Hand-over after the visit to a supplier of pool equipment

They deliver complete accessory sets to a large maker of family pools, who reopens the price every year. They want a cable-fed robotic pool cleaner with a lit bumper: 20,000 a year, a middle-priced product. Pieces that we buy in should be of standard sizes wherever possible, so that they can get second offers.

What it must do:
- Clean floor and walls up to the waterline, in pools 2.5 m deep, and work its way along the waterline.
- Scrub at least 300 mm of width and travel at 10 m/min or more.
- Move at least 14 m³ of water an hour, hold back grit of 0.1 mm and store 2 litres of leaves.
- Cross floor fittings that stand up 15 mm.
- Be emptied by the owner without tools and without turning it over.

Limits:
- Ready or folded for storage, it fits a bay 500 wide, 570 long and 520 mm high.
- At most 11 kg, drained, without cable.
- One hand lifts it out still full of water: 240 N.
- Their poolside box gives 24 V DC and 200 W. Its 17 m floating cable ends in a two-pole keyed plug for an M16 panel socket, and has a strain-relief hook of 5 mm wire. Cord pull is 100 N, to IEC 60335-1.
- IP68. A 6 mm rod must not reach whatever drives the water.
- Chlorinated or salt water; two hours a day, six months a year, for three seasons.
- Dealers replace worn running parts without opening anything watertight.

Our side: injection presses with our own toolroom, turning, milling, sheet-metal work, welding and an assembly hall. Regular suppliers cover castings, forgings, extrusions, sintered parts, rubber, foam, springs, cut textiles, circuit boards, motors and standard parts.

---

**What the pool asks for**

Three jobs compete for one small hull: scrubbing, pumping and staying pressed to a wall. The hard loads come from people. The full robot hangs from one hand at 240 N, and the cable may be pulled at 100 N. Under water it should weigh only a few newtons, so buoyancy matters as much as strength.

At 20,000 a year nearly every body piece can be injection moulded. I keep turned metal for shafts, seals and axles.

**Driving and scrubbing with the same rollers**

A single drive motor would be cheaper, but it can't steer along a waterline. I take one motor per side and steer like a tank. Each side drives a front and a rear half brush, so the brushes also carry the robot.

The brushes are 98 mm across on axles 376 mm apart. They begin 139 mm from the middle, just clear of the hull's lower part, which ends at 131. Each half is 165 mm long, so 330 mm is scrubbed. A 9 mm gap between the halves stays unbrushed.

Each motor sits 199 mm from its two axles. Gears could bridge that, but with 50 mm idlers I would need three toward each axle, six a side, all running in grit. One T10 toothed belt, 980 mm long and 25 wide, does it with a 14-tooth pulley and two 16-tooth wheels. It has lugs outside and hangs 17.5 mm above a flat floor, so on a step edge the driven belt meets the edge before the hull does.

The gearmotor gives 2.5 N m at 48 rpm.
- Speed: 48 × 14/16 = 42 rpm; times π × 98 mm that is 12.9 m/min.
- Belt pull: 2.5 N m / 22.3 mm = 112 N, or 139 N at the 3.1 N m current limit.
- Push at the brushes: 112 × 25.5/49 = 58 N a side, 116 N in all before losses. The robot's whole weight in air is 88 N, so grip gives out before torque.

The belt would overload a gearbox shaft and its seals. I let the pulley run on a stainless 6804 bearing, on a hollow stub of the side frame, right under the belt's middle. The shaft passes through the stub and gives torque only, through a sintered stainless hexagon. Two guide rollers a side lead the belt, and eccentric bushes set its tension to about 60 N.

Each roller pair turns on one fixed 10 mm axle of 316 stainless. Pool water wets the acetal hubs, so there are no small bearings to rust.

**Pumping, and staying on the wall**

A centrifugal pump would throw the water sideways and give no push toward the wall. An axial impeller that blows out of the top presses the robot down. Its four blades have a lead of 48 mm; at 2,800 rpm they would sweep 7.8 l/s through the 68 mm bore. I expect a little over half of that, 4.4 l/s or 16 m³/h, still to be measured. The reaction is then 4.4 kg/s × 1.3 m/s = 5.7 N.

That is little, so trim decides whether it climbs. I estimate 9 kg of mass against 9.4 litres displaced. Taken literally it would float, but both figures carry errors larger than their difference. The tank test must set the trim, with smaller floats or added ballast. Bumper and handle flood and drain through small holes, and closed-cell foam in the handle's shoulders keeps the robot upright. The handle stands 4 degrees askew, so that its lift should make the robot creep along the waterline.

**Dirt in from below, out from above**

A bag under the belly would mean turning the robot over. The motors already fill the middle, so I put one basket in front of them and one behind, each over its own 170 × 18 mm inlet and under its own lid. Each holds about 1.2 litres. Polyester mesh of 70 microns is moulded into the ABS frames, about 0.11 m² in both together. EPDM flaps keep the dirt in when the pump stops.

A deck round the pump duct makes the water come through the baskets. Some will still slip past through the seams; I guess a seventh.

The hull's floor lies at 22 mm. Soft TPE lips bring the inlets down to 12 mm and fold at an obstacle. The grille over the impeller has slots of 5 mm. It costs over a third of the bore's area, the price of keeping fingers out. Under the deck, 42 ribs fence off the duct's mouth, as a rod could otherwise reach the impeller whenever a basket is out. At 40 mm from the middle they follow each other every 6.0 mm and are 1.2 mm thick at their tips, which leaves gaps of 4.8. They cost some flow.

**One dry box**

Three separately sealed motors would each need a case, a cable exit and a plug. I put all three and the control board into one box of glass-filled PP, closed below by a lid on an O-ring. At 2.5 m the water presses on that lid with 0.0245 N/mm² × 280 × 94 mm = 645 N, which closes the joint further.

Each shaft leaves through a forged brass carrier. It holds the motor's pilot and two lip seals in bores turned in one chucking, so they share a centre. It also leads the motor's heat into the water. The price is service: changing a motor means taking off belts, rollers and side frames.

With pump and drives at their limits the robot draws about 8.2 A, or 197 W. A socket on a shelf in the hood's rear corner takes the supply cable. From there a lead runs over the deck to a gland on the box, and a forked lead from the box feeds the bumper. Its four light boards have five lamps each and are potted in resin, because the bumper floods.

**Shell and handle**

Hood, lids, side covers and handle are ASA, for the sun. The chassis is ABS and the side frames, which carry axles, stubs and handle, are glass-filled PP. The bumper is polycarbonate, frosted above to let the light out and pale blue below.

In the middle of the grip, 120 N × 180 mm on a 29 mm tube with 2.5 mm walls gives 17 MPa. The corner where the shoulder covers are cemented on is worse. I estimate up to 30 MPa there, against a yield of about 43. A web inside the grip runs on past that corner. That is a factor of 1.4, and a load that can fall on a foot needs at least 2, so before release walls or web must grow there until the stress is below 21 MPa. How wall, web and cemented cover share the load has to be worked out first, as a much thicker web would leave sink marks in the grip. Knobs clamp the handle's feet on rubber washers, and it folds down until it meets the bumper.

**Putting it together**

The motor box is completed first and dropped loosely into the chassis. The side frames slide over the shafts and centre themselves on the seal carriers; only then is the box screwed down. Bumper, duct, baskets, hood and grille follow from above. Then come rollers, axles, pulleys, guide rollers, belts, bushes and side covers, and last the handle. A dealer reaches brushes and belts through the side covers, with the box still shut.

**Check against the brief**

The model does not yet have the changes called for before release: it still has the weak handle corner, brushes with only 1 mm to wear, seal carriers of a brass that salt water attacks, and baskets that the inlet lip doesn't seal.

- Bay 500 × 570 × 520 mm: met; 446 × 474 × 466 ready, about 515 long folded.
- 11 kg: met by estimate at 9 kg; ballast may add to it.
- Scrubbed width 300 mm: met, 330 in two halves, with the 9 mm strip between them left out.
- 10 m/min: met with 24 V at the robot, 12.9; the voltage drop along the 17 m cable is to be tested.
- 14 m³/h: to be tested, with the ribs at the duct's mouth fitted.
- Grit and leaves: 2 litres met, with about 2.4. Grit is missed: the 70 micron mesh stops it, but the loose joint between inlet and basket has 0.3 mm of play all round, and what slips past is to be tested. Before release the soft inlet lip must also seal against the basket there. It needs a rim that snaps through the inlet and still lets the basket slide on lightly, which has to be worked out by trial. The closed lid holds the basket down, as it weighs next to nothing under water: the grip on its cap is 44 mm high and ends 0.5 mm under the lid, where one of 13 mm would let the inflow lift the basket by 31. The small mesh area will clog early in a silty pool.
- 15 mm fittings: met narrowly with new brushes, as a brush that rests on two of its fins sits 1.5 mm lower, and 1 mm of wear uses up the margin, so the brushes must grow before release, or the buyer be asked whether dealers can renew them by then; between the rollers the belt lugs lie at 17.5, the side covers at 19, and only the soft lips lower. The discs at the brushes' ends reach lower too, but they roll over a fitting.
- Emptying without tools or turning over: met, as the lids' catches let go at a pull, the baskets lift out upward and their caps only snap on.
- Lift of 240 N: missed, with a factor of 1.4 instead of 2 at the handle's seam; to be tested there once the corner is strengthened.
- Cable pull of 100 N: to be tested, at the eye and at the hood's shelf under it. Plug and hook are met in size, with a keyed two-pole M16 socket and a 7 mm hole for the hook's 5 mm wire.
- 6 mm rod: met, also with a basket lifted out, as the grille's slots narrow to 5 and the ribs at the duct's mouth leave 4.8.
- Supply of 200 W: 197 W at the nominal current limits; with only 3 W to spare, the limits' tolerance is to be tested.
- IP68 at 2.5 m: to be tested on every unit.
- Climbing and work along the waterline: to be tested, and the largest risk.
- Three seasons, about 1,100 hours: to be tested. Pump brushes, lip seals and acetal in strongly dosed chlorine are the doubts. The seal carriers' brass, CW617N, loses its zinc in salt water and must give way to a grade that resists this.
- Dealer service: met for belts, guide rollers and brushes, these as complete half rollers; missed for lip seals and motors, which need the box opened. For these the dealer must swap the whole motor unit, supplied shut and leak-tested, a dear spare; the buyer has still to say whether that will do.
- Standard bought parts: met for bearings, seals, screws and clips. The belt's pitch, length and width of 25 mm are standard, as each track drive has 26 mm between its flanges; 1 mm less would call for a belt of 24 mm, a special width. Its lugs still make it a special. The motors' long stainless shafts are specials too. Whether lugs and shafts may stay special is a question for the buyer.
- Price: not costed.

design.py (build123d, millimetres) builds the pieces and their assembly, and ends with product, the parts list, where each made piece names the folder of its shop programs. Its other words: bodies: what moves as one, the first standing still; joins: how the copies of a body hold; joints: a tree, each at 0 in the pose drawn; after: joints that move first; holds_by: the pair that keeps a setting, or hand, or load; stops: copies that meet at the end of a range; couples: gears, screws, belts and cables; rolls: how it runs on the floor; cables: drawn only; order: each copy with the way it comes from, and how far; show: about six seconds of the product at work; comes_out: pulls right out; along: threaded on before the wire is fixed; limbs: a latch, tab or flap that bends as part of its piece; yearly: how many are made in a year; spec: the ratings, loads, sizes and flows of such a product; drives: what moves each axis; tools: tool points with their payload. Part 1 of 3:

FILE: design.py
"""Robotic pool cleaner with a lit bumper: two track drives, four half brushes and an axial pump."""
import math
from bisect import bisect
from functools import cache
from itertools import accumulate

from build123d import *


# Walls of the mouldings
WALL = 2.5
THICK_WALL = 3.0
DRAFT = 1.0
LOW_DRAFT = 0.6  # cores, ribs and posts
SEAM = 0.6  # gap round a lid
LAP = 0.4  # the moulds part so far inside a rim
PLUG_BARB, PLUG_BARB_X, PLUG_PLAY = 0.55, (9, 19), 0.05  # the barbs that snap a round plug into the windows of its tube

# Hood. Rows: x, half length, height over HOOD_BASE
HOOD_BASE, HOOD_RIM, HOOD_POWER = 150, 160, 2.1
HOOD_ROWS = [(0, 172, 107), (40, 171.7, 106.4), (80, 170.8, 104), (119, 169, 99.5), (135, 167.5, 95.5), (148, 164.5, 89.5), (157, 160, 81), (162, 155, 71),
             (165, 146, 58), (166.5, 125, 35)]
SKIRT_Y, SKIRT_TOP = 135, 210  # the arch in each side
OUTLET_D, OUTLET_Z = 68, 218
AIR_HOLE_X, AIR_HOLE_D = 39, 2.5
SHELF_X, SHELF_Y, SHELF_Z = -133.5, 85, 204  # sunk into the rear of the left rail, for the floating cable's socket and eye
SOCKET_X, SOCKET_Y, SOCKET_THREAD, SOCKET_ELBOW = -145, 115, 13, (20, 7.5)
TOW_EYE_Y, TOW_EYE_Z, TOW_EYE_D, TOW_EYE_RIM, TOW_EYE_THICK = 94, 211, 7, 5, 3.5

# Lids
LID_X, LID_TAB_X = 130, 119
LID_BACK, LID_STEP, LID_EDGE_Z = 53, 87, 173
FIELD_X, FIELD_POWER = 108, 2.22  # the raised middle of a lid
PULL_Y, PULL_TOP, PULL_X, PULL_R = 139, 235, 56, 12
PULL_ROOT_Y, PULL_ROOT_TOP = 85, 239
POCKET_ROWS = [(149, 54.5, 233, 78, 210.5, 77, 209), (116, 52, 232.5, 58, 226.5, 54, 218)]  # y; x and z of roof, widest line and floor
SLOT_X, SLOT_Y, SLOT_LENGTH, SLOT_WIDTH = 34, 72.5, 18, 3
HINGE_Y, HINGE_Z, LID_OPENS, HINGE_PIN, HINGE_HOLE, HINGE_GAP = 70, 235, 120.5, (4, 12), 3.96, 1.3
CATCH_Y, CATCH_WIDTH, CATCH_THICK, CATCH_Z, BARB = 144, 10, 1.6, 181, 0.6
KEEPER_X = LID_X + SEAM + 0.3
DIMPLE_X, DIMPLE_Y = 137, 150

# Bumper: its middle line, section, the arch beside the handle and the dish at front and rear
BUMPER_X, BUMPER_Y, BUMPER_Z, BUMPER_R = 200, 194, 157, 68
BUMPER_WIDTH, BUMPER_UP, BUMPER_DOWN, BUMPER_POWER = 42, 15, 15, 2.5
BUMPER_ARCH, BUMPER_ARCH_Y = 12, 125
BUMPER_DISH, BUMPER_DISH_X = 8, 80
BUMPER_SCREW_X, BUMPER_SCREW_Y = 81, 75
BUMPER_POST_PLAY = 0.8  # more room in a bottom shell for the chassis's front and rear posts and their screws
BUMPER_VENT_D, BUMPER_VENT_Y, BUMPER_SINK_D = 4, 52, 8  # air holes in the arches and in the dishes
CORNER_VENT_Y, BUMPER_DRAINS, BUMPER_DRAIN_D = 92, (30, 260), 5  # air holes beyond the cross ribs; drains, along the middle line
LAMP_FIRST, LAMP_PITCH, LAMPS = 104, 33, 5  # along the middle line
LIGHT_BOARD_Z, LIGHT_BOARD_WIDTH, LIGHT_BOARD_END, BOARD_THICK = 151, 14, 13, 1.6
LAMP_RUNS, RESISTOR_RUN = [LAMP_FIRST + k * LAMP_PITCH for k in range(LAMPS)], LAMP_FIRST + 1.5 * LAMP_PITCH
LIGHT_SCREWS = (LAMP_FIRST + LAMP_PITCH / 2, LAMP_FIRST + 3.5 * LAMP_PITCH)
TROUGH_PLAY, TROUGH_WALL, TROUGH_TOP, RESIN_TOP = 0.8, 1.6, 157.2, 156.4  # each light board is potted in a trough
LIGHT_LEAD_X, LIGHT_LEAD_Z = 56, 154

# Handle, from its pivot. Rows: inner x, z; outer x, z; widest line as a share from the inner side; half thickness; fullness inside, outside
PIVOT_Z, HANDLE_SKEW, HANDLE_LEAN, HANDLE_SWING = 199, 4, 6, 91
HANDLE_ROWS = [
    (0, 208, 0, 237, 0.5, 14.5, 2, 2), (22, 207.6, 22, 237.4, 0.5, 15, 2, 2), (42, 207, 42, 238, 0.5, 15.6, 2, 2),
    (68, 199, 64, 244, 0.46, 20, 2.3, 2), (88, 197, 86, 254, 0.41, 23, 2.4, 2.1), (112, 195, 112, 264, 0.45, 25, 2.5, 2.1),
    (138, 193, 148, 268, 0.5, 26, 2.5, 2.2), (157, 190, 186, 265, 0.54, 27, 2.6, 2.2), (167, 186, 210, 259, 0.62, 27.5, 2.6, 2.3),
    (173, 181, 221, 245, 0.7, 27.8, 2.6, 2.7), (178, 174, 223, 215, 0.72, 27.4, 2.7, 3.2), (185, 156, 222, 174, 0.68, 25.5, 2.7, 3.2),
    (191, 122, 220, 124, 0.62, 22, 2.6, 3), (193, 88, 217, 84, 0.6, 19, 2.5, 2.8), (189, 62, 210, 53, 0.6, 17, 2.5, 2.6),
    (178, 43, 199, 30, 0.6, 15, 2.6, 2.6), (173, 25, 191, 17, 0.6, 13.5, 2.8, 2.6), (171, 6, 187, 3, 0.6, 12.5, 3, 2.6)]
COVER_SEAM = [(42, 262), (86, 218), (120, 227), (155, 231), (188, 229), (210, 225), (210, 175), (209, 125), (207, 85), (201, 57), (190, 34), (182, 14)]
# Flats inside both shells along that seam, which let the cores leave: x, z, half width
FLATS = [(66, 238, 17.5), (76, 228, 17.9), (86, 218, 19.8), (103, 223, 21.5), (120, 227, 22.4), (155, 231, 23.5), (188, 229, 24.5), (210, 225, 24.6),
         (210, 200, 24.4), (210, 175, 23), (210, 150, 21.2), (209, 125, 19.2), (207, 85, 16.1), (201, 57, 14.1), (190, 34, 12), (181, 10, 10)]
SEAM_R = 4  # in the corner of that seam
FACET, FACET_DEPTH = [(58, 228), (120, 268)], 0.4  # the crease across a shoulder cover's tip
WEB, WEB_THICK = [(0, 188), (145, 188), (145, 196), (118, 228), (58, 240), (0, 240)], 4.6  # inside the grip and on into each shoulder
LEG_END = 14
GATE_LAND = 242.5  # flattens the tip of the frame under the cover's edge
PANEL_ROWS = [(56, 0), (66, 4), (110, 9), (170, 16), (210, 19), (234, 14), (245, 0)]  # z, half width of the teardrop
LEG_SCREWS = [(205, 174), (199.5, 93)]  # x under the head, z
FOOT_SCREW = (175.5, 26)
FOOT_BOSS_X, FOOT_BOSS_D = 172, 19
SINK_D, SINK_DEPTH = 7.5, 1.6  # their countersinks
VENT_X, VENT_Z, COVER_PULL = 162, 267, 35  # the shoulder cover leaves its mould so far above x
FLOAT_ROWS, FLOAT_WAY, FLOAT_DRAFT = (10, 21), 2, 2  # the passages over and under a float are so high
FOOT_FROM, FOOT_TO, EYE_R, JOURNAL_D = 174.3, 186.7, 12, 16
BLOCK_FACE, BLOCK_R, BLOCK_TOP, BLOCK_SCREW_R = 171, 21, 8.5, 16
KNOB_FROM, KNOB_TO, KNOB_D, KNOB_FLUTES = FOOT_TO, 214, 23, 10
JOURNAL_END, JOURNAL_TIP_D, KNOB_TRAVEL, SPIGOT_D = BLOCK_FACE - 2.5, 13, 1, 14  # the journal's tip slides in the block and stops short of its floor
BOLT_SEAT, BOLT_LENGTH, FRICTION_THICK = JOURNAL_END + 3, 16, 4

# Rollers; their sizes along the axle count from the robot's middle. The rear pair is as the front
AXLE_Y, AXLE_Z, AXLE_D, AXLE_END, AXLE_PLAY, END_PLAY = 188, 49, 10, 212.5, 0.3, 0.5
CLIP_X, CLIP_GROOVE_D, CLIP_GROOVE_WIDTH = 209.5, 8, 1.05  # DIN 6799 size 8
BRUSH_R, SLEEVE_R, BRUSH_FROM, BRUSH_TO = 49, 34.5, 4.5, 169.5
FINS, SCRAPERS, SCRAPER_R, SCRAPER_LENGTH, SCRAPER_SLANT = 12, 10, 45, 17, 45
FIN_PARTS, SLIT_WIDTH, SLIT_R = 4, 1.2, 39
CORE_R, CORE_SMALL_R, CORE_KEYS, CORE_KEY, STRETCH = 32.6, 31, 4, 8, 0.7
DISC_R, DISC_FROM, PLUG_LENGTH, HUB_D = 39, 1.5, 12, 15.5
WHEEL_FLANGE_R, OUTER_FLANGE_R, TEETH_FROM, TEETH_TO, WHEEL_TO = 34, 29, 173, 199, 202

# Tracks: T10 belts with cords on their pitch line. Beside the lugs each edge has a smooth lane for the guide rollers
PITCH, WHEEL_TEETH, PULLEY_TEETH, TRACK_TEETH, RIM_DEPTH = 10, 16, 14, 98, 5
TRACK_LAND, TRACK_BACK, TRACK_TOOTH, LUG_TOP, LUG_WIDTH, TRACK_PLAY, LANE = 0.93, 2.1, 2.5, 6, 5, 0.5, 3.5
TRACK_WIDTH = TEETH_TO - TEETH_FROM - 2 * TRACK_PLAY
PULLEY_Z, PULLEY_FLANGE_R, DRIVE_HUB_FLATS = 114, 26, 14
POST_Y, POST_Z, POST_D, POST_SQUARE, GUIDE_FROM, GUIDE_TO = 60, 97, 11, 7, 173.2, 198.8  # guide rollers
BUSH_D, BUSH_FLATS, THROW, THROW_ANGLE = 18, 21, 1.2, 90  # their eccentric bushes, at the seat where the belt lies without pull; the others take it up
GUIDE_Y, GUIDE_Z = POST_Y + THROW * math.cos(math.radians(THROW_ANGLE)), POST_Z + THROW * math.sin(math.radians(THROW_ANGLE))
BEARING, BEARING_RING_D = (20, 32, 7), 23.8  # 6804, stainless
STUB_GRIP, PULLEY_GRIP, BEARING_PLAY = 0.02, 0.08, 0.8  # the ring that turns is the tight one; end room in the pulley
BEARING_FROM, DRIVE_HUB_FROM = (TEETH_FROM + TEETH_TO - BEARING[2]) / 2, 194  # the bearing lies under the track's middle
BEARING_TO = BEARING_FROM + BEARING[2]

# Side covers
COVER_X, COVER_FROM, NOSE_FROM = 217, 182, 203
NOSE_Y, NOSE_R, COVER_BOTTOM, FENDER_Y, FENDER_Z = 188, 27, 19, 196, 86
HUMP_FOOT, HUMP_APEX, HUMP_R, HUMP_FOOT_R = 138, 172, 112, 70
COVER_EDGE_R = 6
COVER_SCREWS = [(side * y, z) for y, z in ((POST_Y, POST_Z), (98, 42)) for side in (1, -1)]

# Chassis. Its floor lies above the tracks' lugs, so that these meet an edge first
TUB_X, TUB_Y, TUB_Z, TUB_STEP, TUB_TOP, RIM_Y, RIM_R = 156, 131, 22, 139, 159.7, 168, 26
FLOOR_Z = TUB_Z + WALL
INLET_Y, INLET_LENGTH, INLET_WIDTH, COLLAR_TOP = 100.5, 170, 18, FLOOR_Z + 8
LIP_Z, LIP_WALL = 12, 1.5  # soft lips bring the inlets down to the dirt
COLLAR_FOOT, COLLAR_FOOT_OUT = TUB_Z - 1.5, 2  # each collar stands out under the floor, for its lip to hook round
DRAIN_X, DRAIN_Y, DRAIN_D, DRAIN_Z, FLAP_THICK = 133, 100, 28, TUB_Z + 2, 1
HOOD_SCREW_X, HOOD_SCREW_Y, HOOD_POST_Z = 141, 138.5, 184
UNIT_SCREW_X, UNIT_SCREW_Y = 92, 66

# Side frames
FRAME_X, FRAME_Y, FRAME_TOP, FRAME_BOSS_X = 157.5, 132, 213, 167.5
FRAME_FACE = FRAME_X + THICK_WALL
FRAME_SCREWS = [(side * y, z) for y, z in ((50, 128), (118, 80), (79, 41)) for side in (1, -1)]
ARM_FROM, ARM_R, ARM_ROOT_Y, ARM_HUB = 203, 16, 110, 209
RAIL_Z, RIB_HEIGHT, RIB_THICK = 27, 9, 2.4  # the rail backs the track's lower run
PIVOT_RIBS, CRADLE_TOP = (-3, 11, 25), 203  # the ribs rise to a cradle round the pivot block
STAY_Y, STAY_Z = 14, 169  # beside the bumper's seam
PIVOT_Y = FRAME_FACE * math.tan(math.radians(HANDLE_SKEW))
NUT_FLOOR, NUT_FLOOR_HOLE = 2, 6  # behind the pivot's nut; only the bolt passes

# Sealed motor box
BOX_X, BOX_Y, BOX_R, BOX_Z, BOX_TOP, BOX_FLANGE, BOX_FLANGE_THICK = 139, 46, 14, 38, 168, 12, 4.3
CORD_D, CORD_OUT, GROOVE_WIDTH, GROOVE_DEPTH = 3, 1, 4, 2.3
BOX_SCREWS = [(x, side * (BOX_Y + 7.5)) for x in range(-120, 121, 60) for side in (1, -1)] + [(end * (BOX_X + 7.5), side * 22) for end in (1, -1)
    for side in (1, -1)]
SEAL = (8, 16, 7)  # rotary lip seal, DIN 3760
GLAND, LIGHT_SOCKET = (-74, -15, 16), (-74, 15, 12)  # x, y, thread
GEARMOTOR_FACE, GEARMOTOR_D, GEARMOTOR_LENGTH, GEAR_RATIO = 129, 42, 90, 64
PILOT_D, PILOT_DEPTH, MOTOR_PCD = 22, 2.5, 35  # the face of all three motors
# Seal carrier, from the motor's face: flange, neck in the box's wall, thread, and the nose that centres a side frame
CARRIER_WIDTH, CARRIER_R, CARRIER_THICK, FORGE_DRAFT, MOTOR_CLEAR, CARRIER_SINK_D = 42, 8, 5, 3, 4.5, 9.2
NECK_D, NECK_PITCH, NECK_THREAD, NECK_SEAT, NECK_END = 25, 1.5, 14.5, 15, 23  # M25 x 1.5, as on a cable gland
NOSE_D, NOSE_END, NOSE_BORE, SEALS_END = 22, 30.5, 12, PILOT_DEPTH + 2 * SEAL[2] + 0.1
NECK_CORD, NECK_GROOVE_D, NECK_GROOVE_FROM, NECK_BOSS_D, NECK_NUT = 2, 28.1, 10, 34, (32, 5)
PUMP_D, PUMP_LENGTH, PUMP_FACE = 60, 96, BOX_TOP - THICK_WALL - CARRIER_THICK
SHAFT_D, SHAFT_FLAT, DRIVE_SHAFT_END, PUMP_SHAFT_END, FLAT_LENGTH, SHAFT_SCREW_CLEAR = 8, 3, 202.5, 203, 12, 4.3
BOARD_X, BOARD_Z, BOARD_LENGTH, BOARD_WIDTH, BOARD_HOLES = -83, 46, 94, 74, (84, 64)
PLUGS = {"supply": (-24, -30), "pump": (24, -30), "lights": (-26, 30), "left drive": (-4, 30), "right drive": (22, 30)}  # on the board

# Pump
DUCT_Z, DUCT_TOP, DUCT_SCREW_X, DUCT_SCREW_Y = 186, OUTLET_Z - 0.2, 44, 30
WELL_SIZE, DECK_PLAY = (40, 58), 0.35  # the well round gland and light socket
MOUTH_RIBS, MOUTH_FROM, MOUTH_TO = 42, 40, 46  # the fence round the duct's mouth; its gaps stay under 5
BLADES, BLADE_SPAN, BLADE_LEAD, BLADE_Z, TIP_GAP, IMPELLER_Z = 4, 70, 48, 195, 0.8, 192
GRILLE_TOP, GRILLE_R, GRILLE_VANES, GRILLE_RINGS, GRILLE_RIB = 228, 33, 12, (6.2, 12.7, 19.2, 25.7), 1.5
GRILLE_SCREW_R, GRILLE_LUG = 28, 8

# Filter baskets
BASKET_X, BASKET_Y, BASKET_HEIGHT, BASKET_WALL, BASKET_DRAFT = 107.5, 22, 165, 2, 0.8
WINDOW_FROM, WINDOW_TO, WINDOW_BAR, WINDOW_BORDER, MESH_THICK = 14, 153, 5, 9, 0.5
LINED_WALL = BASKET_WALL + MESH_THICK / math.cos(math.radians(BASKET_DRAFT))
CHIMNEY_HEIGHT, FLAP_SCREWS, FLAP_BOSS, FLAP_ROOT = 36, [(x, 9) for x in range(-66, 67, 44)], 9.5, 5.5
CAP_ARM, CAP_BARB, CAP_GRIP = 12, 0.75, 44  # the grip ends 0.5 under the closed lid, which so holds the basket down

# Thread-forming screws: 3.5 for the housings, 2.9 for boards, flaps and pivot blocks
PILOT, CLEAR, BOSS_D, RECESS_D = 2.8, 3.9, 7.5, 8.4
SMALL_PILOT, SMALL_CLEAR, SMALL_BOSS_D = 2.3, 3.2, 6

X, Y, Z = Vector(1, 0, 0), Vector(0, 1, 0), Vector(0, 0, 1)
CORNERS = [(1, 1), (-1, 1), (-1, -1), (1, -1)]
SIDES = [Location(), Rot(0, 0, 180)]


# ---- Small features ----

def slope(length, draft=LOW_DRAFT):
    return length * math.tan(math.radians(draft))


def peg(at, way, d, length, draft=LOW_DRAFT):
    """A boss or hole that starts at d across and narrows along way."""
    plane = Plane(origin=at, z_dir=way)
    return Solid.make_cone(d / 2, d / 2 - slope(length, draft), length, plane) if draft else Solid.make_cylinder(d / 2, length, plane)


def pin(at, way, d, length):
    return peg(at, way, d, length, 0)


def pilot(at, way, depth, d=PILOT):
    """The cored hole for a thread-forming screw."""
    return peg(at, way, d + 0.1, depth)


def brick(x0, x1, y0, y1, z0, z1):
    return Solid.make_box(abs(x1 - x0), abs(y1 - y0), abs(z1 - z0), Plane((min(x0, x1), min(y0, y1), min(z0, z1))))


def pad(at, way, along, length, width, height, radius=0.0, draft=LOW_DRAFT):
    """A rib, pad or pocket of length x width that narrows along way."""
    plane, wires = Plane(origin=at, x_dir=along, z_dir=way), []
    for rise in (0, height):
        less = slope(rise, draft)
        wire = Wire.make_rect(length - 2 * less, width - 2 * less)
        wires.append((plane.offset(rise)).location * (wire.fillet_2d(radius - less, wire.vertices()) if radius else wire))
    return Solid.make_loft(wires, ruled=True)


def prism(points, way):
    return Solid.extrude(Face(Wire.make_polygon(points)), way)


def turned(*outline):
    with BuildPart() as part:
        with BuildSketch(Plane.XZ):
            Polygon(*outline, align=None)
        revolve(axis=Axis.Z)
    return part.part


def between(*polygons):
    return Solid.make_loft([Wire.make_polygon(points) for points in polygons], ruled=True)


def polar(radius, angle, z=0.0):
    return Vector(radius * math.cos(math.radians(angle)), radius * math.sin(math.radians(angle)), z)


def around(solid, count, first=0.0):
    return [Rot(0, 0, first + k * 360 / count) * solid for k in range(count)]


def spokes(count, inner, outer, z, height, thick=1.6, first=0.0):
    """Radial ribs that stand on z; they hang from it if height is negative."""
    return around(pad(((inner + outer) / 2, 0, z), Z * math.copysign(1, height), X, outer - inner, thick, abs(height)), count, first)


def flatted(start, end, draft=LOW_DRAFT):
    """The bore for a motor's shaft with its two flats; it is snug at its far end."""
    flats = [prism([(side * x, -9, z) for x, z in ((SHAFT_FLAT + 0.05 + slope(end - start, draft), start), (SHAFT_FLAT + 0.05, end), (9, end), (9, start))],
                   Y * 18) for side in (1, -1)]
    return peg((0, 0, end), -Z, SHAFT_D + 0.1, end - start, -draft) - flats


def hexagon(flats, start, end, draft=0.0):
    """A six-sided boss or pocket along z that narrows toward its end."""
    return between(*([polar(across / math.sqrt(3), a, z) for a in range(0, 360, 60)]
                     for across, z in ((flats, start), (flats - 2 * slope(abs(end - start), draft), end))))


def barb_windows(z, way, play=0.0):
    """Two slots along y, for the barbs of a plug that goes up (way 1) or down into its tube."""
    near, far = PLUG_BARB_X
    return [brick(side * (near - 4 * play), side * (far + 4 * play), -40, 40, z - 2 * way * play, z + way * (2.5 + 4 * play)) for side in (1, -1)]


def barbs(radius, z, way):
    root, tip = radius - 0.6, radius + PLUG_BARB
    ring = turned((root, z), (tip, z), (tip - 0.05, z + way * 0.4), (root, z + way * 2.4))
    return [barb for window in barb_windows(z, way) for barb in (ring & window).solids()]


def aim(at, way):
    return Plane(origin=at, z_dir=way).location


# ---- Forms that the pieces are cut from ----

def eased(rows, steps, count):
    """Rows at even steps, on curves that pass through the given ones and never overshoot them."""
    rates = [[(v - u) / h for u, v in zip(a, b)] for a, b, h in zip(rows, rows[1:], steps)]
    slopes = [rates[0], *([2 * p * q / (p + q) if p * q > 0 else 0 for p, q in zip(a, b)] for a, b in zip(rates, rates[1:])), rates[-1]]
    out = []
    for i in range(count):
        s, k = i * sum(steps) / (count - 1), 0
        while k < len(steps) - 1 and s > steps[k]:
            s, k = s - steps[k], k + 1
        t, h = s / steps[k], steps[k]
        out.append([(1 + 2 * t) * (1 - t) ** 2 * a + t * (1 - t) ** 2 * h * p + t * t * (3 - 2 * t) * b + t * t * (t - 1) * h * q
                    for a, b, p, q in zip(rows[k], rows[k + 1], slopes[k], slopes[k + 1])])
    return out


def quadrant(centre, start, end, power, count, lean=0.0):
    """Evenly spaced points on a quarter of a superellipse from centre + start to centre + end, and their spacing."""
    turns = [(math.cos(k * math.pi / 400) ** (2 / power), math.sin(k * math.pi / 400) ** (2 / power)) for k in range(200)] + [(0, 1)]
    fine = [centre + start * (c * (1 - lean * s)) + end * s for c, s in turns]
    run = [0, *accumulate((b - a).length for a, b in zip(fine, fine[1:]))]
    spots = [(bisect(run, s := run[-1] * k / count) - 1, s) for k in range(1, count)]
    return [fine[0], *(fine[i] + (fine[i + 1] - fine[i]) * ((s - run[i]) / (run[i + 1] - run[i])) for i, s in spots), fine[-1]], run[-1] / count


def bow(centre, start, rise, end, powers, count=6, lean=0.0):
    """A smooth curve from centre + start over centre + rise to centre + end; lean is the draft at its ends."""
    halves = [quadrant(centre, foot, rise, power, count, lean * rise.length / foot.length) for foot, power in zip((start, end), powers)]
    ways = [(rise.normalized() - foot.normalized() * lean).normalized() * step * way for foot, (_, step), way in zip((start, end), halves, (1, -1))]
    return Edge.make_spline(halves[0][0] + halves[1][0][-2::-1], ways, parameters=list(range(2 * count + 1)), scale=False)


def closed(edge):
    return Wire([edge, Edge.make_line(edge @ 1, edge @ 0)])


def normals(points):
    """The unit normal on the left of a run of plane points."""
    pairs = [(points[max(k - 1, 0)], points[min(k + 1, len(points) - 1)]) for k in range(len(points))]
    return [((a[1] - b[1]) / math.dist(a, b), (b[0] - a[0]) / math.dist(a, b)) for a, b in pairs]


def hood_section(x, half, high, power=HOOD_POWER, drop=0.0):
    return closed(bow(Vector(x, 0, HOOD_BASE - drop), Vector(0, -half, 0), Vector(0, 0, high + drop), Vector(0, half, 0), (power, power), 8))


@cache
def hood_rows():
    rows = [(-x, half, high) for x, half, high in HOOD_ROWS[:0:-1]] + HOOD_ROWS
    return eased(rows, [math.hypot(b[0] - a[0], b[2] - a[2]) for a, b in zip(rows, rows[1:])], 37)


@cache
def hood_form(inset=0.0):
    """The dome of hood and lids, so far under their outer face."""
    rows = hood_rows()
    ways = normals([(x, (half + high) / 2) for x, half, high in rows])
    return Solid.make_loft([hood_section(x - inset * nx, half - inset * nr, high - inset * nr, drop=inset / 10) for (x, half, high),
                            (nx, nr) in zip(rows, ways)])


def hood_row(x):
    rows = hood_rows()
    k = bisect([r[0] for r in rows], x) - 1
    return [u + (v - u) * (x - rows[k][0]) / (rows[k + 1][0] - rows[k][0]) for u, v in zip(rows[k], rows[k + 1])]


def hood_z(x, y):
    """Height of the dome's outer face."""
    _, half, high = hood_row(x)
    return HOOD_BASE + high * (1 - (abs(y) / half) ** HOOD_POWER) ** (1 / HOOD_POWER)


def hood_y(x, z):
    """Its half length at that height."""
    _, half, high = hood_row(x)
    return half * (1 - ((z - HOOD_BASE) / high) ** HOOD_POWER) ** (1 / HOOD_POWER)


BUMPER_FRONT, BUMPER_BEND, BUMPER_SIDE = BUMPER_X - BUMPER_R, BUMPER_R * math.pi / 2, BUMPER_Y - BUMPER_R


def bumper_z(y):
    return BUMPER_Z + BUMPER_ARCH * math.cos(min(abs(y) / BUMPER_ARCH_Y, 1) * math.pi / 2) ** 2


def bumper_line(run):
    """The point of the bumper's middle line so far from the middle of the rear, toward +x, and the outward direction there."""
    turn = min(max(run - BUMPER_FRONT, 0) / BUMPER_R, math.pi / 2)
    x = min(run, BUMPER_FRONT) + BUMPER_R * math.sin(turn)
    y = BUMPER_SIDE + BUMPER_R * math.cos(turn) - max(run - BUMPER_FRONT - BUMPER_BEND, 0)
    return Vector(x, y, bumper_z(y)), Vector(math.sin(turn), math.cos(turn), 0)


@cache
def bumper_form(side, inset=0.0, past=-0.05):
    """A quarter of the bumper above (side 1) or below (-1) its seam, which it passes by past."""
    sections = []
    for k in range(25):
        at, out = bumper_line(k / 24 * (BUMPER_FRONT + BUMPER_BEND + BUMPER_SIDE))
        dish = BUMPER_DISH * math.cos(min(at.X / BUMPER_DISH_X, 1) * math.pi / 2) ** 2
        high, half = (BUMPER_UP - dish if side > 0 else BUMPER_DOWN) - inset + past, BUMPER_WIDTH / 2 - inset
        sections.append(closed(bow(at - Vector(0, 0, side * past), out * half, Vector(0, 0, side * high), out * -half, (BUMPER_POWER,) * 2, 5, 0.04)))
    return Solid.make_loft(sections)


@cache
def handle_rows(inset):
    rows = eased(HANDLE_ROWS, [math.dist(a[:2], b[:2]) + 1.2 * math.dist(a[2:4], b[2:4]) ** 0.85 for a, b in zip(HANDLE_ROWS, HANDLE_ROWS[1:])], 79)
    rows = rows[:2] + rows[2:-2:2] + rows[-2:]
    inner, outer = normals([r[:2] for r in rows]), normals([r[2:4] for r in rows])
    inner[0] = outer[0] = (0, 1)
    return [(Vector(r[0] + inset * i[0], 0, r[1] + inset * i[1]), Vector(r[2] - inset * o[0], 0, r[3] - inset * o[1]), r[4], r[5] - inset, r[6:])
            for r, i, o in zip(rows, inner, outer)]


@cache
def handle_form(inset=0.0, first=0, last=None):
    """The right half of the handle, so far under its outer face."""
    edges = []
    for inner, outer, share, half, powers in handle_rows(inset)[first:last]:
        widest = inner + (outer - inner) * share
        edges.append(bow(widest, inner - widest, Vector(0, half, 0), outer - widest, powers, 5))
    rear = Shell.make_loft([Wire([edge]) for edge in edges]).face()
    ends = [Face(Wire([edge, edge.mirror(Plane.XZ)])) for edge in (edges[0], edges[-1])]
    return Solid(Shell([rear, rear.mirror(Plane.XZ), *ends])).fix()


def cover_zone(grow=0.0):
    """All that lies on the shoulder cover's side of its seam with the handle frame."""
    pts = [(x - grow * nx, z - grow * nz) for (x, z), (nx, nz) in zip(COVER_SEAM, normals(COVER_SEAM))]
    with BuildSketch(Plane.XZ) as zone:
        with BuildLine():
            Line(pts[0], pts[1])
            Spline(*pts[1:6])
            Spline(*pts[5:])
            Polyline(pts[-1], (pts[-1][0], 0), (260, 0), (260, 300), (pts[0][0], 300), pts[0])
        make_face()
        fillet(zone.vertices().sort_by_distance((*pts[5], 0))[0], 6)
        fillet(zone.vertices().sort_by_distance((*pts[1], 0))[0], SEAM_R + grow)
    return Solid.extrude(zone.sketch.face().moved(Pos(0, -60, 0)), (0, 120, 0))


def panel_zone(grow=0.0):
    """The teardrop window in the outside of a leg; it widens outward, so that the panel holds the cover down."""
    sections = []
    for x, more in ((195, grow - 2), (235, grow + 1.5)):
        rise = slope(x - 221, COVER_PULL + 2)  # its top slants the way the cover is drawn
        side = [Vector(x, half + more * (half > 0), z + rise * (z > 200) + (grow - more) * (k == 0) + grow * (half == 0) * math.copysign(1, k - 1))
                for k, (z, half) in enumerate(PANEL_ROWS)]
        sections.append(Wire([Edge.make_spline(side + [Vector(p.X, -p.Y, p.Z) for p in side[-2:0:-1]], periodic=True)]))
    return Solid.make_loft(sections, ruled=True)


def cover_outline(inset=0.0):
    """The side cover seen along the axles: x is the robot's y, y its z."""
    with BuildSketch() as outline:
        Polygon((-FENDER_Y, COVER_BOTTOM + NOSE_R), (FENDER_Y, COVER_BOTTOM + NOSE_R), (FENDER_Y, FENDER_Z), (HUMP_FOOT, FENDER_Z), (0, HUMP_APEX),
                (-HUMP_FOOT, FENDER_Z), (-FENDER_Y, FENDER_Z), align=None)
        with Locations((0, COVER_BOTTOM + NOSE_R)):
            SlotCenterToCenter(2 * NOSE_Y, 2 * NOSE_R)
        for y, z, radius in ((0, HUMP_APEX, HUMP_R), (HUMP_FOOT, FENDER_Z, HUMP_FOOT_R), (FENDER_Y, FENDER_Z, 8), (FENDER_Y, COVER_BOTTOM + 2 * NOSE_R - 1, 2)):
            fillet([v for v in outline.vertices() if math.hypot(abs(v.X) - y, v.Y - z) < 1], radius)
        if inset:
            offset(amount=-inset)
    return outline.sketch


# ---- Hood and lids ----

def lid_window(gap=0.0, back=0.0):
    """The front lid's outline, from its lower edge up."""
    side = [(LID_TAB_X + gap, back - LID_BACK), (LID_TAB_X + gap, gap - LID_STEP), (LID_X + gap, gap - LID_STEP), (LID_X + gap, -190)]
    return prism([(x, y, LID_EDGE_Z) for x, y in side + [(-x, y) for x, y in side[::-1]]], Z * 100)


def skirt_line(rise=0.0):
    """All that lies under the hood's lower edge."""
    with BuildSketch(Plane.YZ.offset(-260)) as under:
        with BuildLine():
            ThreePointArc((-SKIRT_Y, HOOD_RIM + rise), (0, SKIRT_TOP + rise), (SKIRT_Y, HOOD_RIM + rise))
            Polyline((SKIRT_Y, HOOD_RIM + rise), (SKIRT_Y, 100), (-SKIRT_Y, 100), (-SKIRT_Y, HOOD_RIM + rise))
        make_face()
    arch = Solid.extrude(under.sketch.face(), X * 520) - brick(-HOOD_ROWS[6][0], HOOD_ROWS[6][0], -200, 200, 0, 300)
    return [*arch.solids(), brick(-260, 260, -260, 260, 90, HOOD_RIM + rise)]


def outlet(grow=0.0, z=OUTLET_Z):
    return peg((0, 0, z), Z, OUTLET_D - 1 + 2 * grow + 2 * slope(z - OUTLET_Z, DRAFT), 270 - z, -DRAFT)


def hinge_ear(x0, x1, y, top):
    """A lug round the hinge pin that hangs from the skin."""
    with BuildSketch(Plane.YZ.offset(x0)) as ear:
        Polygon((y - 8, top), (y - 4.5, HINGE_Z - 5), (y + 4.5, HINGE_Z - 5), (y + 8, top), align=None)
        fillet(ear.vertices().group_by(Axis.Y)[0], 3.5)
    return Solid.extrude(ear.sketch.face(), X * (x1 - x0))


def shelf(grow=0.0):
    """The recess that the floating cable rises from."""
    return pad((SHELF_X - 40, SHELF_Y + 40, SHELF_Z - grow), Z, X, 80 + 2 * grow, 80 + 2 * grow, 50, 1.5 + grow, -DRAFT)


def tow_eye():
    """The cable's strain relief is hooked in here, so that its plug carries no pull."""
    reach = TOW_EYE_D / 2 + TOW_EYE_RIM
    back, top, low = TOW_EYE_Y + reach, TOW_EYE_Z + reach, SHELF_Z - 1
    with BuildPart() as eye:
        with BuildSketch(Plane.YZ.offset(SOCKET_X)) as outline:
            Polygon((SHELF_Y - 1, low), (back + slope(top - low, 2), low), (back, top), (SHELF_Y - 1, top), align=None)
            fillet(outline.vertices().sort_by_distance((back, top, 0))[0], reach - 1)
        extrude(amount=TOW_EYE_THICK, both=True)
        add(pad((SOCKET_X, TOW_EYE_Y, low), Z, Y, 40, TOW_EYE_THICK + 0.3, 20), mode=Mode.INTERSECT)
    return eye.part


def make_hood(drilled=True):
    edge = LID_TAB_X + SEAM
    # Under the skin hang the outlet, and screw bosses, hinge ears and the catches' keepers
    hanging = [outlet(WALL), shelf(WALL)]
    for sx, sy in CORNERS:
        hanging += [peg(post := (sx * HOOD_SCREW_X, sy * HOOD_SCREW_Y, HOOD_POST_Z), Z, BOSS_D, 30, -LOW_DRAFT) - pilot(post, Z, 30),
                    *(hinge_ear(sx * (edge + start), sx * (edge + end), sy * HINGE_Y, 250) for start, end in ((-1, 2.4), (4.4, 6.6))),
                    pad((sx * (KEEPER_X + 1), sy * CATCH_Y, CATCH_Z), Z, Y, CATCH_WIDTH + 4, 2, 26, draft=-LOW_DRAFT)]
    holes = [pin((sx * AIR_HOLE_X, 0, 240), Z, AIR_HOLE_D, 30) for sx in (1, -1)] + [pin((SOCKET_X, SOCKET_Y, SHELF_Z + 1), -Z, 16.3, WALL + 2)]
    for sx, sy in CORNERS:
        at = Vector(sx * DIMPLE_X, sy * DIMPLE_Y, hood_z(DIMPLE_X, DIMPLE_Y))
        out = Vector(sx * (at.Z - hood_z(DIMPLE_X + 1, DIMPLE_Y)), sy * (at.Z - hood_z(DIMPLE_X, DIMPLE_Y + 1)), 1).normalized()
        holes.append(peg(at - out * 0.6, out, 4, 1.2, -62))
        if drilled:
            holes.append(pin((sx * (edge - 0.5), sy * HINGE_Y, HINGE_Z), X * sx, HINGE_HOLE, 7.5))
    # The seams of the side rails, and room under the edge for the lids' swing
    seams = [Solid.make_loft([Wire.make_polygon([(sx * x, y, hood_z(LID_X, y) + up)
                                                 for x, up in ((LID_X, -0.6), (LID_X + 1, -0.8), (LID_X + 1, 2), (LID_X, 2))])
                              for y in range(-LID_STEP, LID_STEP + 1, LID_STEP // 3)]) for sx in (1, -1)]
    seams += [pad((sx * (LID_X + SEAM / 2), sy * (hood_y(LID_X, HOOD_RIM) + 0.7), HOOD_RIM - 1), Vector(0, sy * lean, 1), X, 1, 2.4, 16, draft=0)
              for lean in [(hood_y(LID_X, LID_EDGE_Z) - hood_y(LID_X, HOOD_RIM)) / (LID_EDGE_Z - HOOD_RIM)] for sx, sy in CORNERS]
    rebates = [Solid.make_loft([Wire.make_polygon([(x, sy * y, hood_z(x, LID_BACK - 2) + up)
                                                   for y, up in ((LID_BACK - 3.4, -1.3), (LID_BACK, -1.3), (LID_BACK, -5), (LID_BACK - 3.6, -5))])
                                for x in (k * (edge - 0.2) / 4 for k in range(-4, 5))]) for sy in (1, -1)]
    with BuildPart() as hood:
        add(hood_form())
        add(hood_form(WALL) - hanging, mode=Mode.SUBTRACT)
        add([*skirt_line(), outlet(0, OUTLET_Z - 1), *(side * lid_window(SEAM, HINGE_GAP) for side in SIDES)], mode=Mode.SUBTRACT)
        add([*holes, *seams, *rebates, shelf()], mode=Mode.SUBTRACT)
        add(tow_eye() - pin((SOCKET_X - 5, TOW_EYE_Y, TOW_EYE_Z), X, TOW_EYE_D, 10) if drilled else tow_eye())
    return hood.part


def pocket(grow=0.0):
    """The finger pocket under the front lid's pull."""
    sections = []
    for (y, roof_x, roof, wide_x, wide, floor_x, floor), deeper in zip(POCKET_ROWS, (0, grow)):
        side = [(roof_x + 0.4 * grow, roof + grow), (wide_x + 1.1 * grow, wide + 0.4 * grow), (floor_x + 0.8 * grow, floor - grow)]
        wire = Wire.make_polygon([(x, z) for x, z in side + [(-x, z) for x, z in side[::-1]]])
        sections.append(Plane.XZ.offset(y - deeper).location * wire.fillet_2d(PULL_R - WALL + grow, wire.vertices().group_by(Axis.Y)[-1]))
    return Solid.make_loft(sections, ruled=True)


def pull_form(inset=0.0):
    with BuildPart() as pull:
        for y, top in ((PULL_Y, PULL_TOP - inset), (PULL_ROOT_Y, PULL_ROOT_TOP - inset)):
            with BuildSketch(Plane.XZ.offset(y)) as section:
                half = PULL_X - 0.4 * inset
                Polygon((-half - 35, top - 35), (half + 35, top - 35), (half, top), (-half, top), align=None)
                fillet(section.vertices().group_by(Axis.Y)[-1], PULL_R - inset)
        loft(ruled=True)
    return pull.part


def behind_pocket(grow=0.0):
    return pad((0, WALL + 20 - POCKET_ROWS[1][0], 212), Z, X, 200, 40 + 2 * grow, 40)


def make_lid():
    field = [hood_section(x, half - 1.2, high - 1.2, FIELD_POWER, 1) for x, half, high in hood_rows() if abs(x) < LID_X]
    sides = [[(floor_x + 2, -y, floor - WALL), (wide_x + 2.8, -y, wide + 1), (wide_x + 4, -y, 250)] for y, _, _, wide_x, wide,
             floor_x, floor in (POCKET_ROWS[0], (POCKET_ROWS[1][0] - 4, *POCKET_ROWS[1][1:]))]
    # Under the skin hang the pocket's shell, two hinge ears and two springy catches, whose ramps let go at a pull
    hanging = [between(*(side + [(-x, y, z) for x, y, z in side[::-1]] for side in sides)) - behind_pocket()]
    for sx in (1, -1):
        hanging += [hinge_ear(sx * (LID_TAB_X - 3), sx * (LID_TAB_X + 1), -HINGE_Y, 250),
                    pad((sx * LID_X, -CATCH_Y, CATCH_Z - 4), Z, Y, CATCH_WIDTH, 2 * CATCH_THICK - 0.2, 40, draft=-LOW_DRAFT)]
    with BuildPart() as lid:
        add(hood_form() & lid_window())
        add(Solid.make_loft(field) & pad((0, -120, LID_EDGE_Z + 2), Z, X, 2 * FIELD_X + 2, 130, 90))
        add(pull_form())
        add(hood_form(WALL) - hanging, mode=Mode.SUBTRACT)
        add([pocket(), pull_form(WALL) & behind_pocket()], mode=Mode.SUBTRACT)
        tip = KEEPER_X + BARB - 0.05
        for sx in (1, -1):
            add(prism([(sx * x, 0.5 - CATCH_Y - CATCH_WIDTH / 2, z)
                       for x, z in ((LID_X, CATCH_Z + 0.8), (tip, CATCH_Z - 0.6), (tip, CATCH_Z - 1.2), (LID_X, CATCH_Z - 4))], Y * (CATCH_WIDTH - 1)))
        with BuildSketch(Plane.XY.offset(230)):
            with Locations((SLOT_X, -SLOT_Y), (-SLOT_X, -SLOT_Y)):
                SlotOverall(SLOT_LENGTH, SLOT_WIDTH)
        extrude(amount=30, mode=Mode.SUBTRACT)
        add([pin((sx * (LID_TAB_X - 4), -HINGE_Y, HINGE_Z), X * sx, HINGE_PIN[0] + 0.3, 5) for sx in (1, -1)], mode=Mode.SUBTRACT)
    return lid.part


# ---- Bumper ----

def bumper_posts():
    """Where the shells are screwed together: at the rear into the chassis, at the side into each other."""
    return Vector(BUMPER_SCREW_X, BUMPER_Y, BUMPER_Z), Vector(BUMPER_X, BUMPER_SCREW_Y, bumper_z(BUMPER_SCREW_Y))


def make_bumper_top():
    rear, side = bumper_posts()
    hanging = [peg(rear, Z, RECESS_D + 3.6, 20, -DRAFT), peg(side, Z, BOSS_D, 20, -LOW_DRAFT),
               *(pad(side + Z * 4, Z, along, length, 1.5, 16, draft=-LOW_DRAFT) for along, length in ((X, BUMPER_WIDTH), (Y, 26)))]
    with BuildPart() as shell:
        add(bumper_form(1))
        add(bumper_form(1, THICK_WALL, 1) - hanging, mode=Mode.SUBTRACT)
        add([peg(rear + Z * WALL, Z, RECESS_D - 1, 20, -DRAFT), pin(rear - Z, Z, CLEAR, 5), pilot(side - Z, Z, 13), brick(170, 230, -1, 0.1, 140, 200)],
            mode=Mode.SUBTRACT)
        add([pin((BUMPER_X, y, BUMPER_Z), Z, BUMPER_VENT_D, 40) for y in (BUMPER_VENT_Y, CORNER_VENT_Y)], mode=Mode.SUBTRACT)
        mirror(about=Plane.YZ)
        dish = Vector(0, BUMPER_Y, BUMPER_Z + BUMPER_UP - BUMPER_DISH)
        add([pin(dish + Z, -Z, BUMPER_VENT_D, 6), peg(dish + Z * 0.5, -Z, BUMPER_SINK_D + 1, 2.2, 45)], mode=Mode.SUBTRACT)
    return shell.part


def lamp_strip(hand=1, grow=0.0):
    """The outline of a light board, so much larger."""
    end = round(bumper_line(LAMP_RUNS[-1] + LIGHT_BOARD_END)[0].Y)
    with BuildSketch() as strip:
        with BuildLine():
            FilletPolyline((hand * (LAMP_FIRST - LIGHT_BOARD_END - grow), BUMPER_Y), (hand * BUMPER_X, BUMPER_Y), (hand * BUMPER_X, end - grow), radius=BUMPER_R)
        trace(line_width=LIGHT_BOARD_WIDTH + 2 * grow)
    return strip.sketch


def trough(grow, draft):
    with BuildPart() as room:
        extrude(Pos(0, 0, TROUGH_TOP) * lamp_strip(1, grow), amount=BUMPER_DOWN + 2, dir=-Z, taper=draft)
    return room.part


def light_posts(grow=0.0):
    return [peg((at.X, at.Y, LIGHT_BOARD_Z), -Z, SMALL_BOSS_D + 2 * grow, 15, -LOW_DRAFT) for at, _ in map(bumper_line, LIGHT_SCREWS)]


def make_bumper_bottom():
    standing = [*(peg(at, -Z, RECESS_D + 4, 20, -DRAFT) for at in bumper_posts()), *light_posts(),
                trough(TROUGH_PLAY + TROUGH_WALL, -LOW_DRAFT) - trough(TROUGH_PLAY, LOW_DRAFT)]
    with BuildPart() as shell:
        add(bumper_form(-1))
        add(bumper_form(-1, THICK_WALL, 1) - standing, mode=Mode.SUBTRACT)
        for at, play in zip(bumper_posts(), (BUMPER_POST_PLAY, 0)):
            add([peg(at - Z * WALL, -Z, RECESS_D - 0.4 + play, 20, -DRAFT), pin(at + Z, -Z, CLEAR + play, 5)], mode=Mode.SUBTRACT)
        add([*(pilot((at.X, at.Y, LIGHT_BOARD_Z), -Z, 6, SMALL_PILOT) for at, _ in map(bumper_line, LIGHT_SCREWS)), brick(-1, 0.1, 160, 230, 130, 170)],
            mode=Mode.SUBTRACT)
        # Drains, and a notch for the light lead
        add([pin(at, -Z, BUMPER_DRAIN_D, BUMPER_DOWN + 2) for at, _ in map(bumper_line, BUMPER_DRAINS)], mode=Mode.SUBTRACT)
        add(pad((LIGHT_LEAD_X, BUMPER_Y - BUMPER_WIDTH / 2, LIGHT_LEAD_Z - 3), Z, Y, 12, 6, 8, draft=-2), mode=Mode.SUBTRACT)
        mirror(about=Plane.XZ)
    return shell.part


def light_board(hand):
    with BuildPart() as board:
        with BuildSketch():
            add(lamp_strip(hand))
            with Locations(*((hand * bumper_line(run)[0].X, bumper_line(run)[0].Y) for run in LIGHT_SCREWS)):
                Circle(SMALL_CLEAR / 2, mode=Mode.SUBTRACT)
        extrude(amount=BOARD_THICK, dir=Z)
    return board.part


@cache
def make_potting_a():
    """Clear resin, poured over a light board, its lamps, its screws and its soldered wires"""
    top = LIGHT_BOARD_Z + BOARD_THICK
    parts = [pad((at.X, at.Y, top), Z, out, *size, draft=0) for runs, size in ((LAMP_RUNS, (3, 4.2, 1)), ([RESISTOR_RUN], (3.6, 7.6, 1.4)))
             for at, out in map(bumper_line, runs)]
    with BuildPart() as resin:
        add(trough(TROUGH_PLAY - 0.02, LOW_DRAFT) & bumper_form(-1, THICK_WALL + 0.02, 1))
        split(bisect_by=Plane.XY.offset(RESIN_TOP), keep=Keep.BOTTOM)
        extrude(Pos(0, 0, LIGHT_BOARD_Z) * lamp_strip(1, 0.08), amount=BOARD_THICK, dir=Z, mode=Mode.SUBTRACT)
        add([*parts, *light_posts(0.02), *(pin((at.X, at.Y, top), Z, 5.6, 2.5) for at, _ in map(bumper_line, LIGHT_SCREWS))], mode=Mode.SUBTRACT)
    return resin.part


def make_potting_b():
    with BuildPart() as resin:
        add(mirror(make_potting_a(), about=Plane.YZ, mode=Mode.PRIVATE))
    return resin.part


def make_light_board_a():
    return light_board(1)


def make_light_board_b():
    return light_board(-1)


# ---- Handle ----

def under_leg(rise=0.0):
    return brick(150, 240, -40, 40, -10, LEG_END + rise)


def flats(rows, way):
    """What thickens a shell of the handle toward its seam; its core leaves along way."""
    return [between(*([Vector(x, side * y, z) + way * run for run, y in ((8, half + slope(8)), (8, 40), (-90, 40), (-90, half - slope(90)))]
                      for x, z, half in rows)) for side in (1, -1)]


def web(grow=0.0):
    """It ties the grip's closed tube to the floor of the shoulder, past the corner of the seam."""
    return between(*([(x + grow, side * (WEB_THICK / 2 - slope(x, 0.55) + grow), z + grow) for x, z in WEB] for side in (1, -1)))


def make_handle_frame(drilled=True):
    screws = [Vector(x, 0, z) for x, z in (*LEG_SCREWS, FOOT_SCREW)]
    # Tubes lead the screws to the leg panel and the foot
    tubes = [peg(at + X * WALL, -X, SINK_D + 3, at.X - 160, -LOW_DRAFT) - peg(at + X * WALL, -X, CLEAR + 0.4, at.X - 160) for at in screws]
    with BuildPart() as frame:
        add(handle_form())
        add(peg((FOOT_BOSS_X, 0, FOOT_SCREW[1]), X, FOOT_BOSS_D, 7, -10))
        add([cover_zone(0.1), under_leg(), brick(0, 70, -30, 30, GATE_LAND, 250)], mode=Mode.SUBTRACT)
        add(handle_form(WALL) - [*tubes, *flats([(210, 240, FLATS[7][2]), *FLATS[7:13], (201, 57, 17)], X)], mode=Mode.SUBTRACT)
        add(web() & handle_form(WALL / 2))
        if drilled:
            add([aim(at, X) * turned((0, -45), (SINK_D / 2, -45), (SINK_D / 2, -SINK_DEPTH), (CLEAR / 2, (SINK_D - CLEAR) / 2 - SINK_DEPTH), (CLEAR / 2, WALL),
                                     (0, WALL)) for at in screws], mode=Mode.SUBTRACT)
        mirror(about=Plane.YZ)
    return frame.part


COVER_WAY = Vector(math.cos(math.radians(COVER_PULL)), 0, math.sin(math.radians(COVER_PULL)))


def make_shoulder_cover():
    """Cemented to the frame along its whole seam, and to the float, it closes the shoulder to a tube."""
    tip = prism([(x, -40, z) for x, z in (*FACET, (FACET[0][0], FACET[1][1]))], Y * 80)
    with BuildPart() as cover:
        add(handle_form() & cover_zone())
        add(tip - handle_form(FACET_DEPTH), mode=Mode.SUBTRACT)
        add(under_leg(), mode=Mode.SUBTRACT)
        add(handle_form(WALL) - flats(FLATS, -COVER_WAY), mode=Mode.SUBTRACT)
        add([panel_zone(), pin(Vector(VENT_X, 0, VENT_Z) - COVER_WAY * 12, COVER_WAY, AIR_HOLE_D, 24)], mode=Mode.SUBTRACT)
    return cover.part


def make_leg_panel():
    """Fills the window in the shoulder cover, and takes the leg's two screws."""
    with BuildPart() as panel:
        add(handle_form() & panel_zone(-0.12))
        add(handle_form(WALL) - [peg((x + WALL, 0, z), X, BOSS_D, 25, -LOW_DRAFT) for x, z in LEG_SCREWS], mode=Mode.SUBTRACT)
        add(under_panel(), mode=Mode.SUBTRACT)
        add([pilot((x + WALL, 0, z), X, 11.8) for x, z in LEG_SCREWS], mode=Mode.SUBTRACT)
    return panel.part


def under_panel():
    """The handle frame's side of the leg, where the panel's window ends."""
    return brick(180, LEG_SCREWS[1][0] + 1, -40, 40, 30, 200)

def make_float():
    """Closed-cell foam that fills a shoulder, astride the web. Air passes over its flattened crest to the vent, and water under its keel
    between leg and grip"""
    first_row, last_row = FLOAT_ROWS

    def outline(y):
        rows = handle_rows(WALL + FLOAT_WAY + slope(abs(y), FLOAT_DRAFT))[first_row - 1:last_row + 1]
        keel, crest = (Edge.make_spline([row[k] + Y * y for row in rows]) for k in (0, 1))
        return Wire([keel, Edge.make_line(keel @ 1, crest @ 1), crest, Edge.make_line(crest @ 0, keel @ 0)])

    with BuildPart() as foam:
        add(handle_form(WALL + 0.05, first_row, last_row))
        add(Solid.make_loft([outline(y) for y in (-30, 0, 30)], ruled=True), mode=Mode.INTERSECT)
        add(web(0.5), mode=Mode.SUBTRACT)
    return foam.part


def foot_pocket(grow=0.0):
    with BuildSketch(Plane.YZ.offset(FOOT_FROM)) as room:
        with Locations((0, 9.2)):
            Rectangle(19.6 + 2 * grow, 5.4 + 2 * grow)
        Circle(JOURNAL_D / 2 + 2.2 - grow, mode=Mode.SUBTRACT)
    return room.sketch


def make_handle_foot():
    screw_x, screw_z = FOOT_SCREW
    seat, neck = screw_x + WALL, LEG_END - 0.2
    with BuildPart() as foot:
        with BuildSketch(Plane.YZ.offset(FOOT_FROM)) as eye:
            Circle(EYE_R)
            Rectangle(2 * EYE_R, neck, align=(Align.CENTER, Align.MIN))
            fillet(eye.vertices().group_by(Axis.Y)[-1], 1)
        extrude(amount=FOOT_TO - FOOT_FROM, taper=LOW_DRAFT)
        extrude(foot_pocket(), amount=FOOT_TO - FOOT_FROM - WALL, taper=LOW_DRAFT, mode=Mode.SUBTRACT)
        with BuildSketch(Plane.YZ.offset(seat)) as tongue:
            with Locations((0, neck - 2)):
                Rectangle(15, screw_z + 6 - neck + 2, align=(Align.CENTER, Align.MIN))
            fillet(tongue.vertices().group_by(Axis.Y)[-1], 5)
        extrude(amount=THICK_WALL)
        add(peg((seat, 0, screw_z), X, BOSS_D, 9))
        add(pad((seat, 0, (neck + screw_z) / 2 - 2), X, Z, screw_z - neck, 2.5, FOOT_TO - seat - 0.5))
        add([peg((FOOT_FROM, 0, 0), X, JOURNAL_D + 0.3, 15, -LOW_DRAFT), peg((seat, 0, screw_z), X, PILOT - 0.1, 10, -LOW_DRAFT)], mode=Mode.SUBTRACT)
    return foot.part


SKEW = Pos(0, 0, PIVOT_Z) * Rot(0, 0, HANDLE_SKEW)
BLOCK_SCREWS = [(PIVOT_Y + polar(BLOCK_SCREW_R, a).X, PIVOT_Z + polar(BLOCK_SCREW_R, a).Y) for a in (-10, -90, -170)]
NUT_SEAT, SOCKET_AXIS_Y = JOURNAL_END - KNOB_TRAVEL - WALL, BLOCK_FACE * math.sin(math.radians(HANDLE_SKEW)) - 0.1


def block_outline(inset=0.0):
    with BuildSketch(Plane.YZ.offset(FRAME_FACE)) as outline:
        with Locations((PIVOT_Y, PIVOT_Z)):
            Circle(BLOCK_R - inset)
        with Locations((PIVOT_Y, PIVOT_Z + BLOCK_TOP - inset)):
            Rectangle(60, 30, align=(Align.CENTER, Align.MIN), mode=Mode.SUBTRACT)
        fillet(outline.vertices().group_by(Axis.Y)[-1], 7 - inset)
    return outline.sketch


def make_pivot_block():
    """Its face is set askew, and so the handle. Its spigot sits in the side frame, and the knob's journal in its socket."""
    beyond = lambda x: SKEW * brick(x, 200, -40, 40, -40, 40)
    with BuildPart() as hollow:
        extrude(block_outline(2), amount=12, taper=DRAFT)
        add([beyond(BLOCK_FACE - WALL), peg((NUT_SEAT - 0.4, SOCKET_AXIS_Y, PIVOT_Z), X, JOURNAL_TIP_D + 4.5, 12, -DRAFT),
             *(peg((FRAME_FACE, y, z), X, BOSS_D, 12, -DRAFT) for y, z in BLOCK_SCREWS)], mode=Mode.SUBTRACT)
    with BuildPart() as block:
        extrude(block_outline(), amount=13, taper=DRAFT)
        add([beyond(BLOCK_FACE), hollow.part], mode=Mode.SUBTRACT)
        add(peg((FRAME_X + 0.4, PIVOT_Y, PIVOT_Z), X, SPIGOT_D - 0.1, NUT_SEAT - FRAME_X, -LOW_DRAFT))
        add(SKEW * between(*([Vector(x, p.X, p.Y) for p in (polar(r, a) for a in range(30, 390, 60))] for x, r in ((NUT_SEAT, 4.72), (NUT_SEAT - 8, 5.4)))),
            mode=Mode.SUBTRACT)
        add([pin((FRAME_FACE, PIVOT_Y + 0.4, PIVOT_Z), X, 5.6, 14), peg((NUT_SEAT + WALL - 0.4, SOCKET_AXIS_Y, PIVOT_Z), X, JOURNAL_TIP_D + 0.1, 6, -DRAFT),
             *(pilot((FRAME_FACE, y, z), X, 7.5, SMALL_PILOT) for y, z in BLOCK_SCREWS)], mode=Mode.SUBTRACT)
    return block.part


def make_knob():
    """Along z, which counts from the handle's middle. Screwed in, its shoulder clamps the foot on the friction washer."""
    bore, tip, step = KNOB_D / 2 - 3, JOURNAL_TIP_D / 2, BLOCK_FACE + KNOB_TRAVEL
    with BuildPart() as knob:
        with BuildSketch(Plane.XZ):
            Polygon((2.65, JOURNAL_END), (tip - 0.5, JOURNAL_END), (tip - 0.04, JOURNAL_END + 0.4), (tip, step), (JOURNAL_D / 2 - 0.5, step),
                    (JOURNAL_D / 2 - 0.15, step + 0.4), (JOURNAL_D / 2, KNOB_FROM), (KNOB_D / 2, KNOB_FROM), (KNOB_D / 2 - 0.3, KNOB_TO - 0.8),
                    (KNOB_D / 2 - 1, KNOB_TO), (bore, KNOB_TO), (bore - 0.25, KNOB_FROM + WALL), (5.4, KNOB_FROM + WALL), (5.2, BOLT_SEAT + 4),
                    (2.65, BOLT_SEAT + 4), align=None)
        revolve(axis=Axis.Z)
        add(around(peg((KNOB_D / 2 + 1.2, 0, KNOB_FROM + 1.5), Z, 4, 30, -LOW_DRAFT), KNOB_FLUTES), mode=Mode.SUBTRACT)
        add(hexagon(8.16, BOLT_SEAT, BOLT_SEAT + 5), mode=Mode.SUBTRACT)
    return knob.part


def make_knob_cap():
    """Welded into the knob by ultrasound. Its stem keeps the bolt's head in its pocket"""
    bore = KNOB_D / 2 - 3
    with BuildPart() as cap:
        with BuildSketch(Plane.XZ):
            Polygon((0, 0), (bore - 1.6, 0), (bore - 1.5, -4), (bore - 0.5, -4), (bore - 0.06, -3.4), (bore - 0.02, 0), (KNOB_D / 2 - 1, 0),
                    (KNOB_D / 2 - 1, 0.7), (KNOB_D / 2 - 2, 1.6), (0, 1.6), align=None)
        revolve(axis=Axis.Z)
        add(peg((0, 0, 0.5), -Z, 3.4, KNOB_TO - BOLT_SEAT - 3.4))
    return cap.part


def washer(outside, bore, thick):
    with BuildPart() as ring:
        with BuildSketch():
            Circle(outside / 2)
            Circle(bore / 2, mode=Mode.SUBTRACT)
        extrude(amount=thick)
    return ring.part


def make_friction_washer():
    """The knob squeezes it between pivot block and foot, and so locks the handle where it is set"""
    return washer(2 * EYE_R, JOURNAL_D + 0.2, FRICTION_THICK)


# ---- Chassis, side frames and side covers ----

def tub(inset=0.0):
    """The chassis's two storeys, so far inside their outer face."""
    low, step, past = TUB_Z + inset, TUB_STEP + inset, 5 * bool(inset)
    return [pad((0, 0, low), Z, X, 2 * (TUB_X - inset + slope(inset)), 2 * (TUB_Y - inset + slope(inset)), step - low + 1, 4 - inset, -LOW_DRAFT),
            pad((0, 0, step), Z, X, 2 * (TUB_X - inset + slope(step - TUB_Z)), 2 * (RIM_Y - inset), TUB_TOP - step + past, RIM_R - inset, -LOW_DRAFT)]


DRAINS = [(sx * DRAIN_X, sy * DRAIN_Y) for sx, sy in CORNERS]


def drain_seat(at, grow=0.0):
    """The recess that keeps a drain's flap and screw off the pool's liner."""
    return peg((*at, DRAIN_Z + grow), -Z, DRAIN_D + 10 + 2 * grow, DRAIN_Z - TUB_Z + 1, -3)
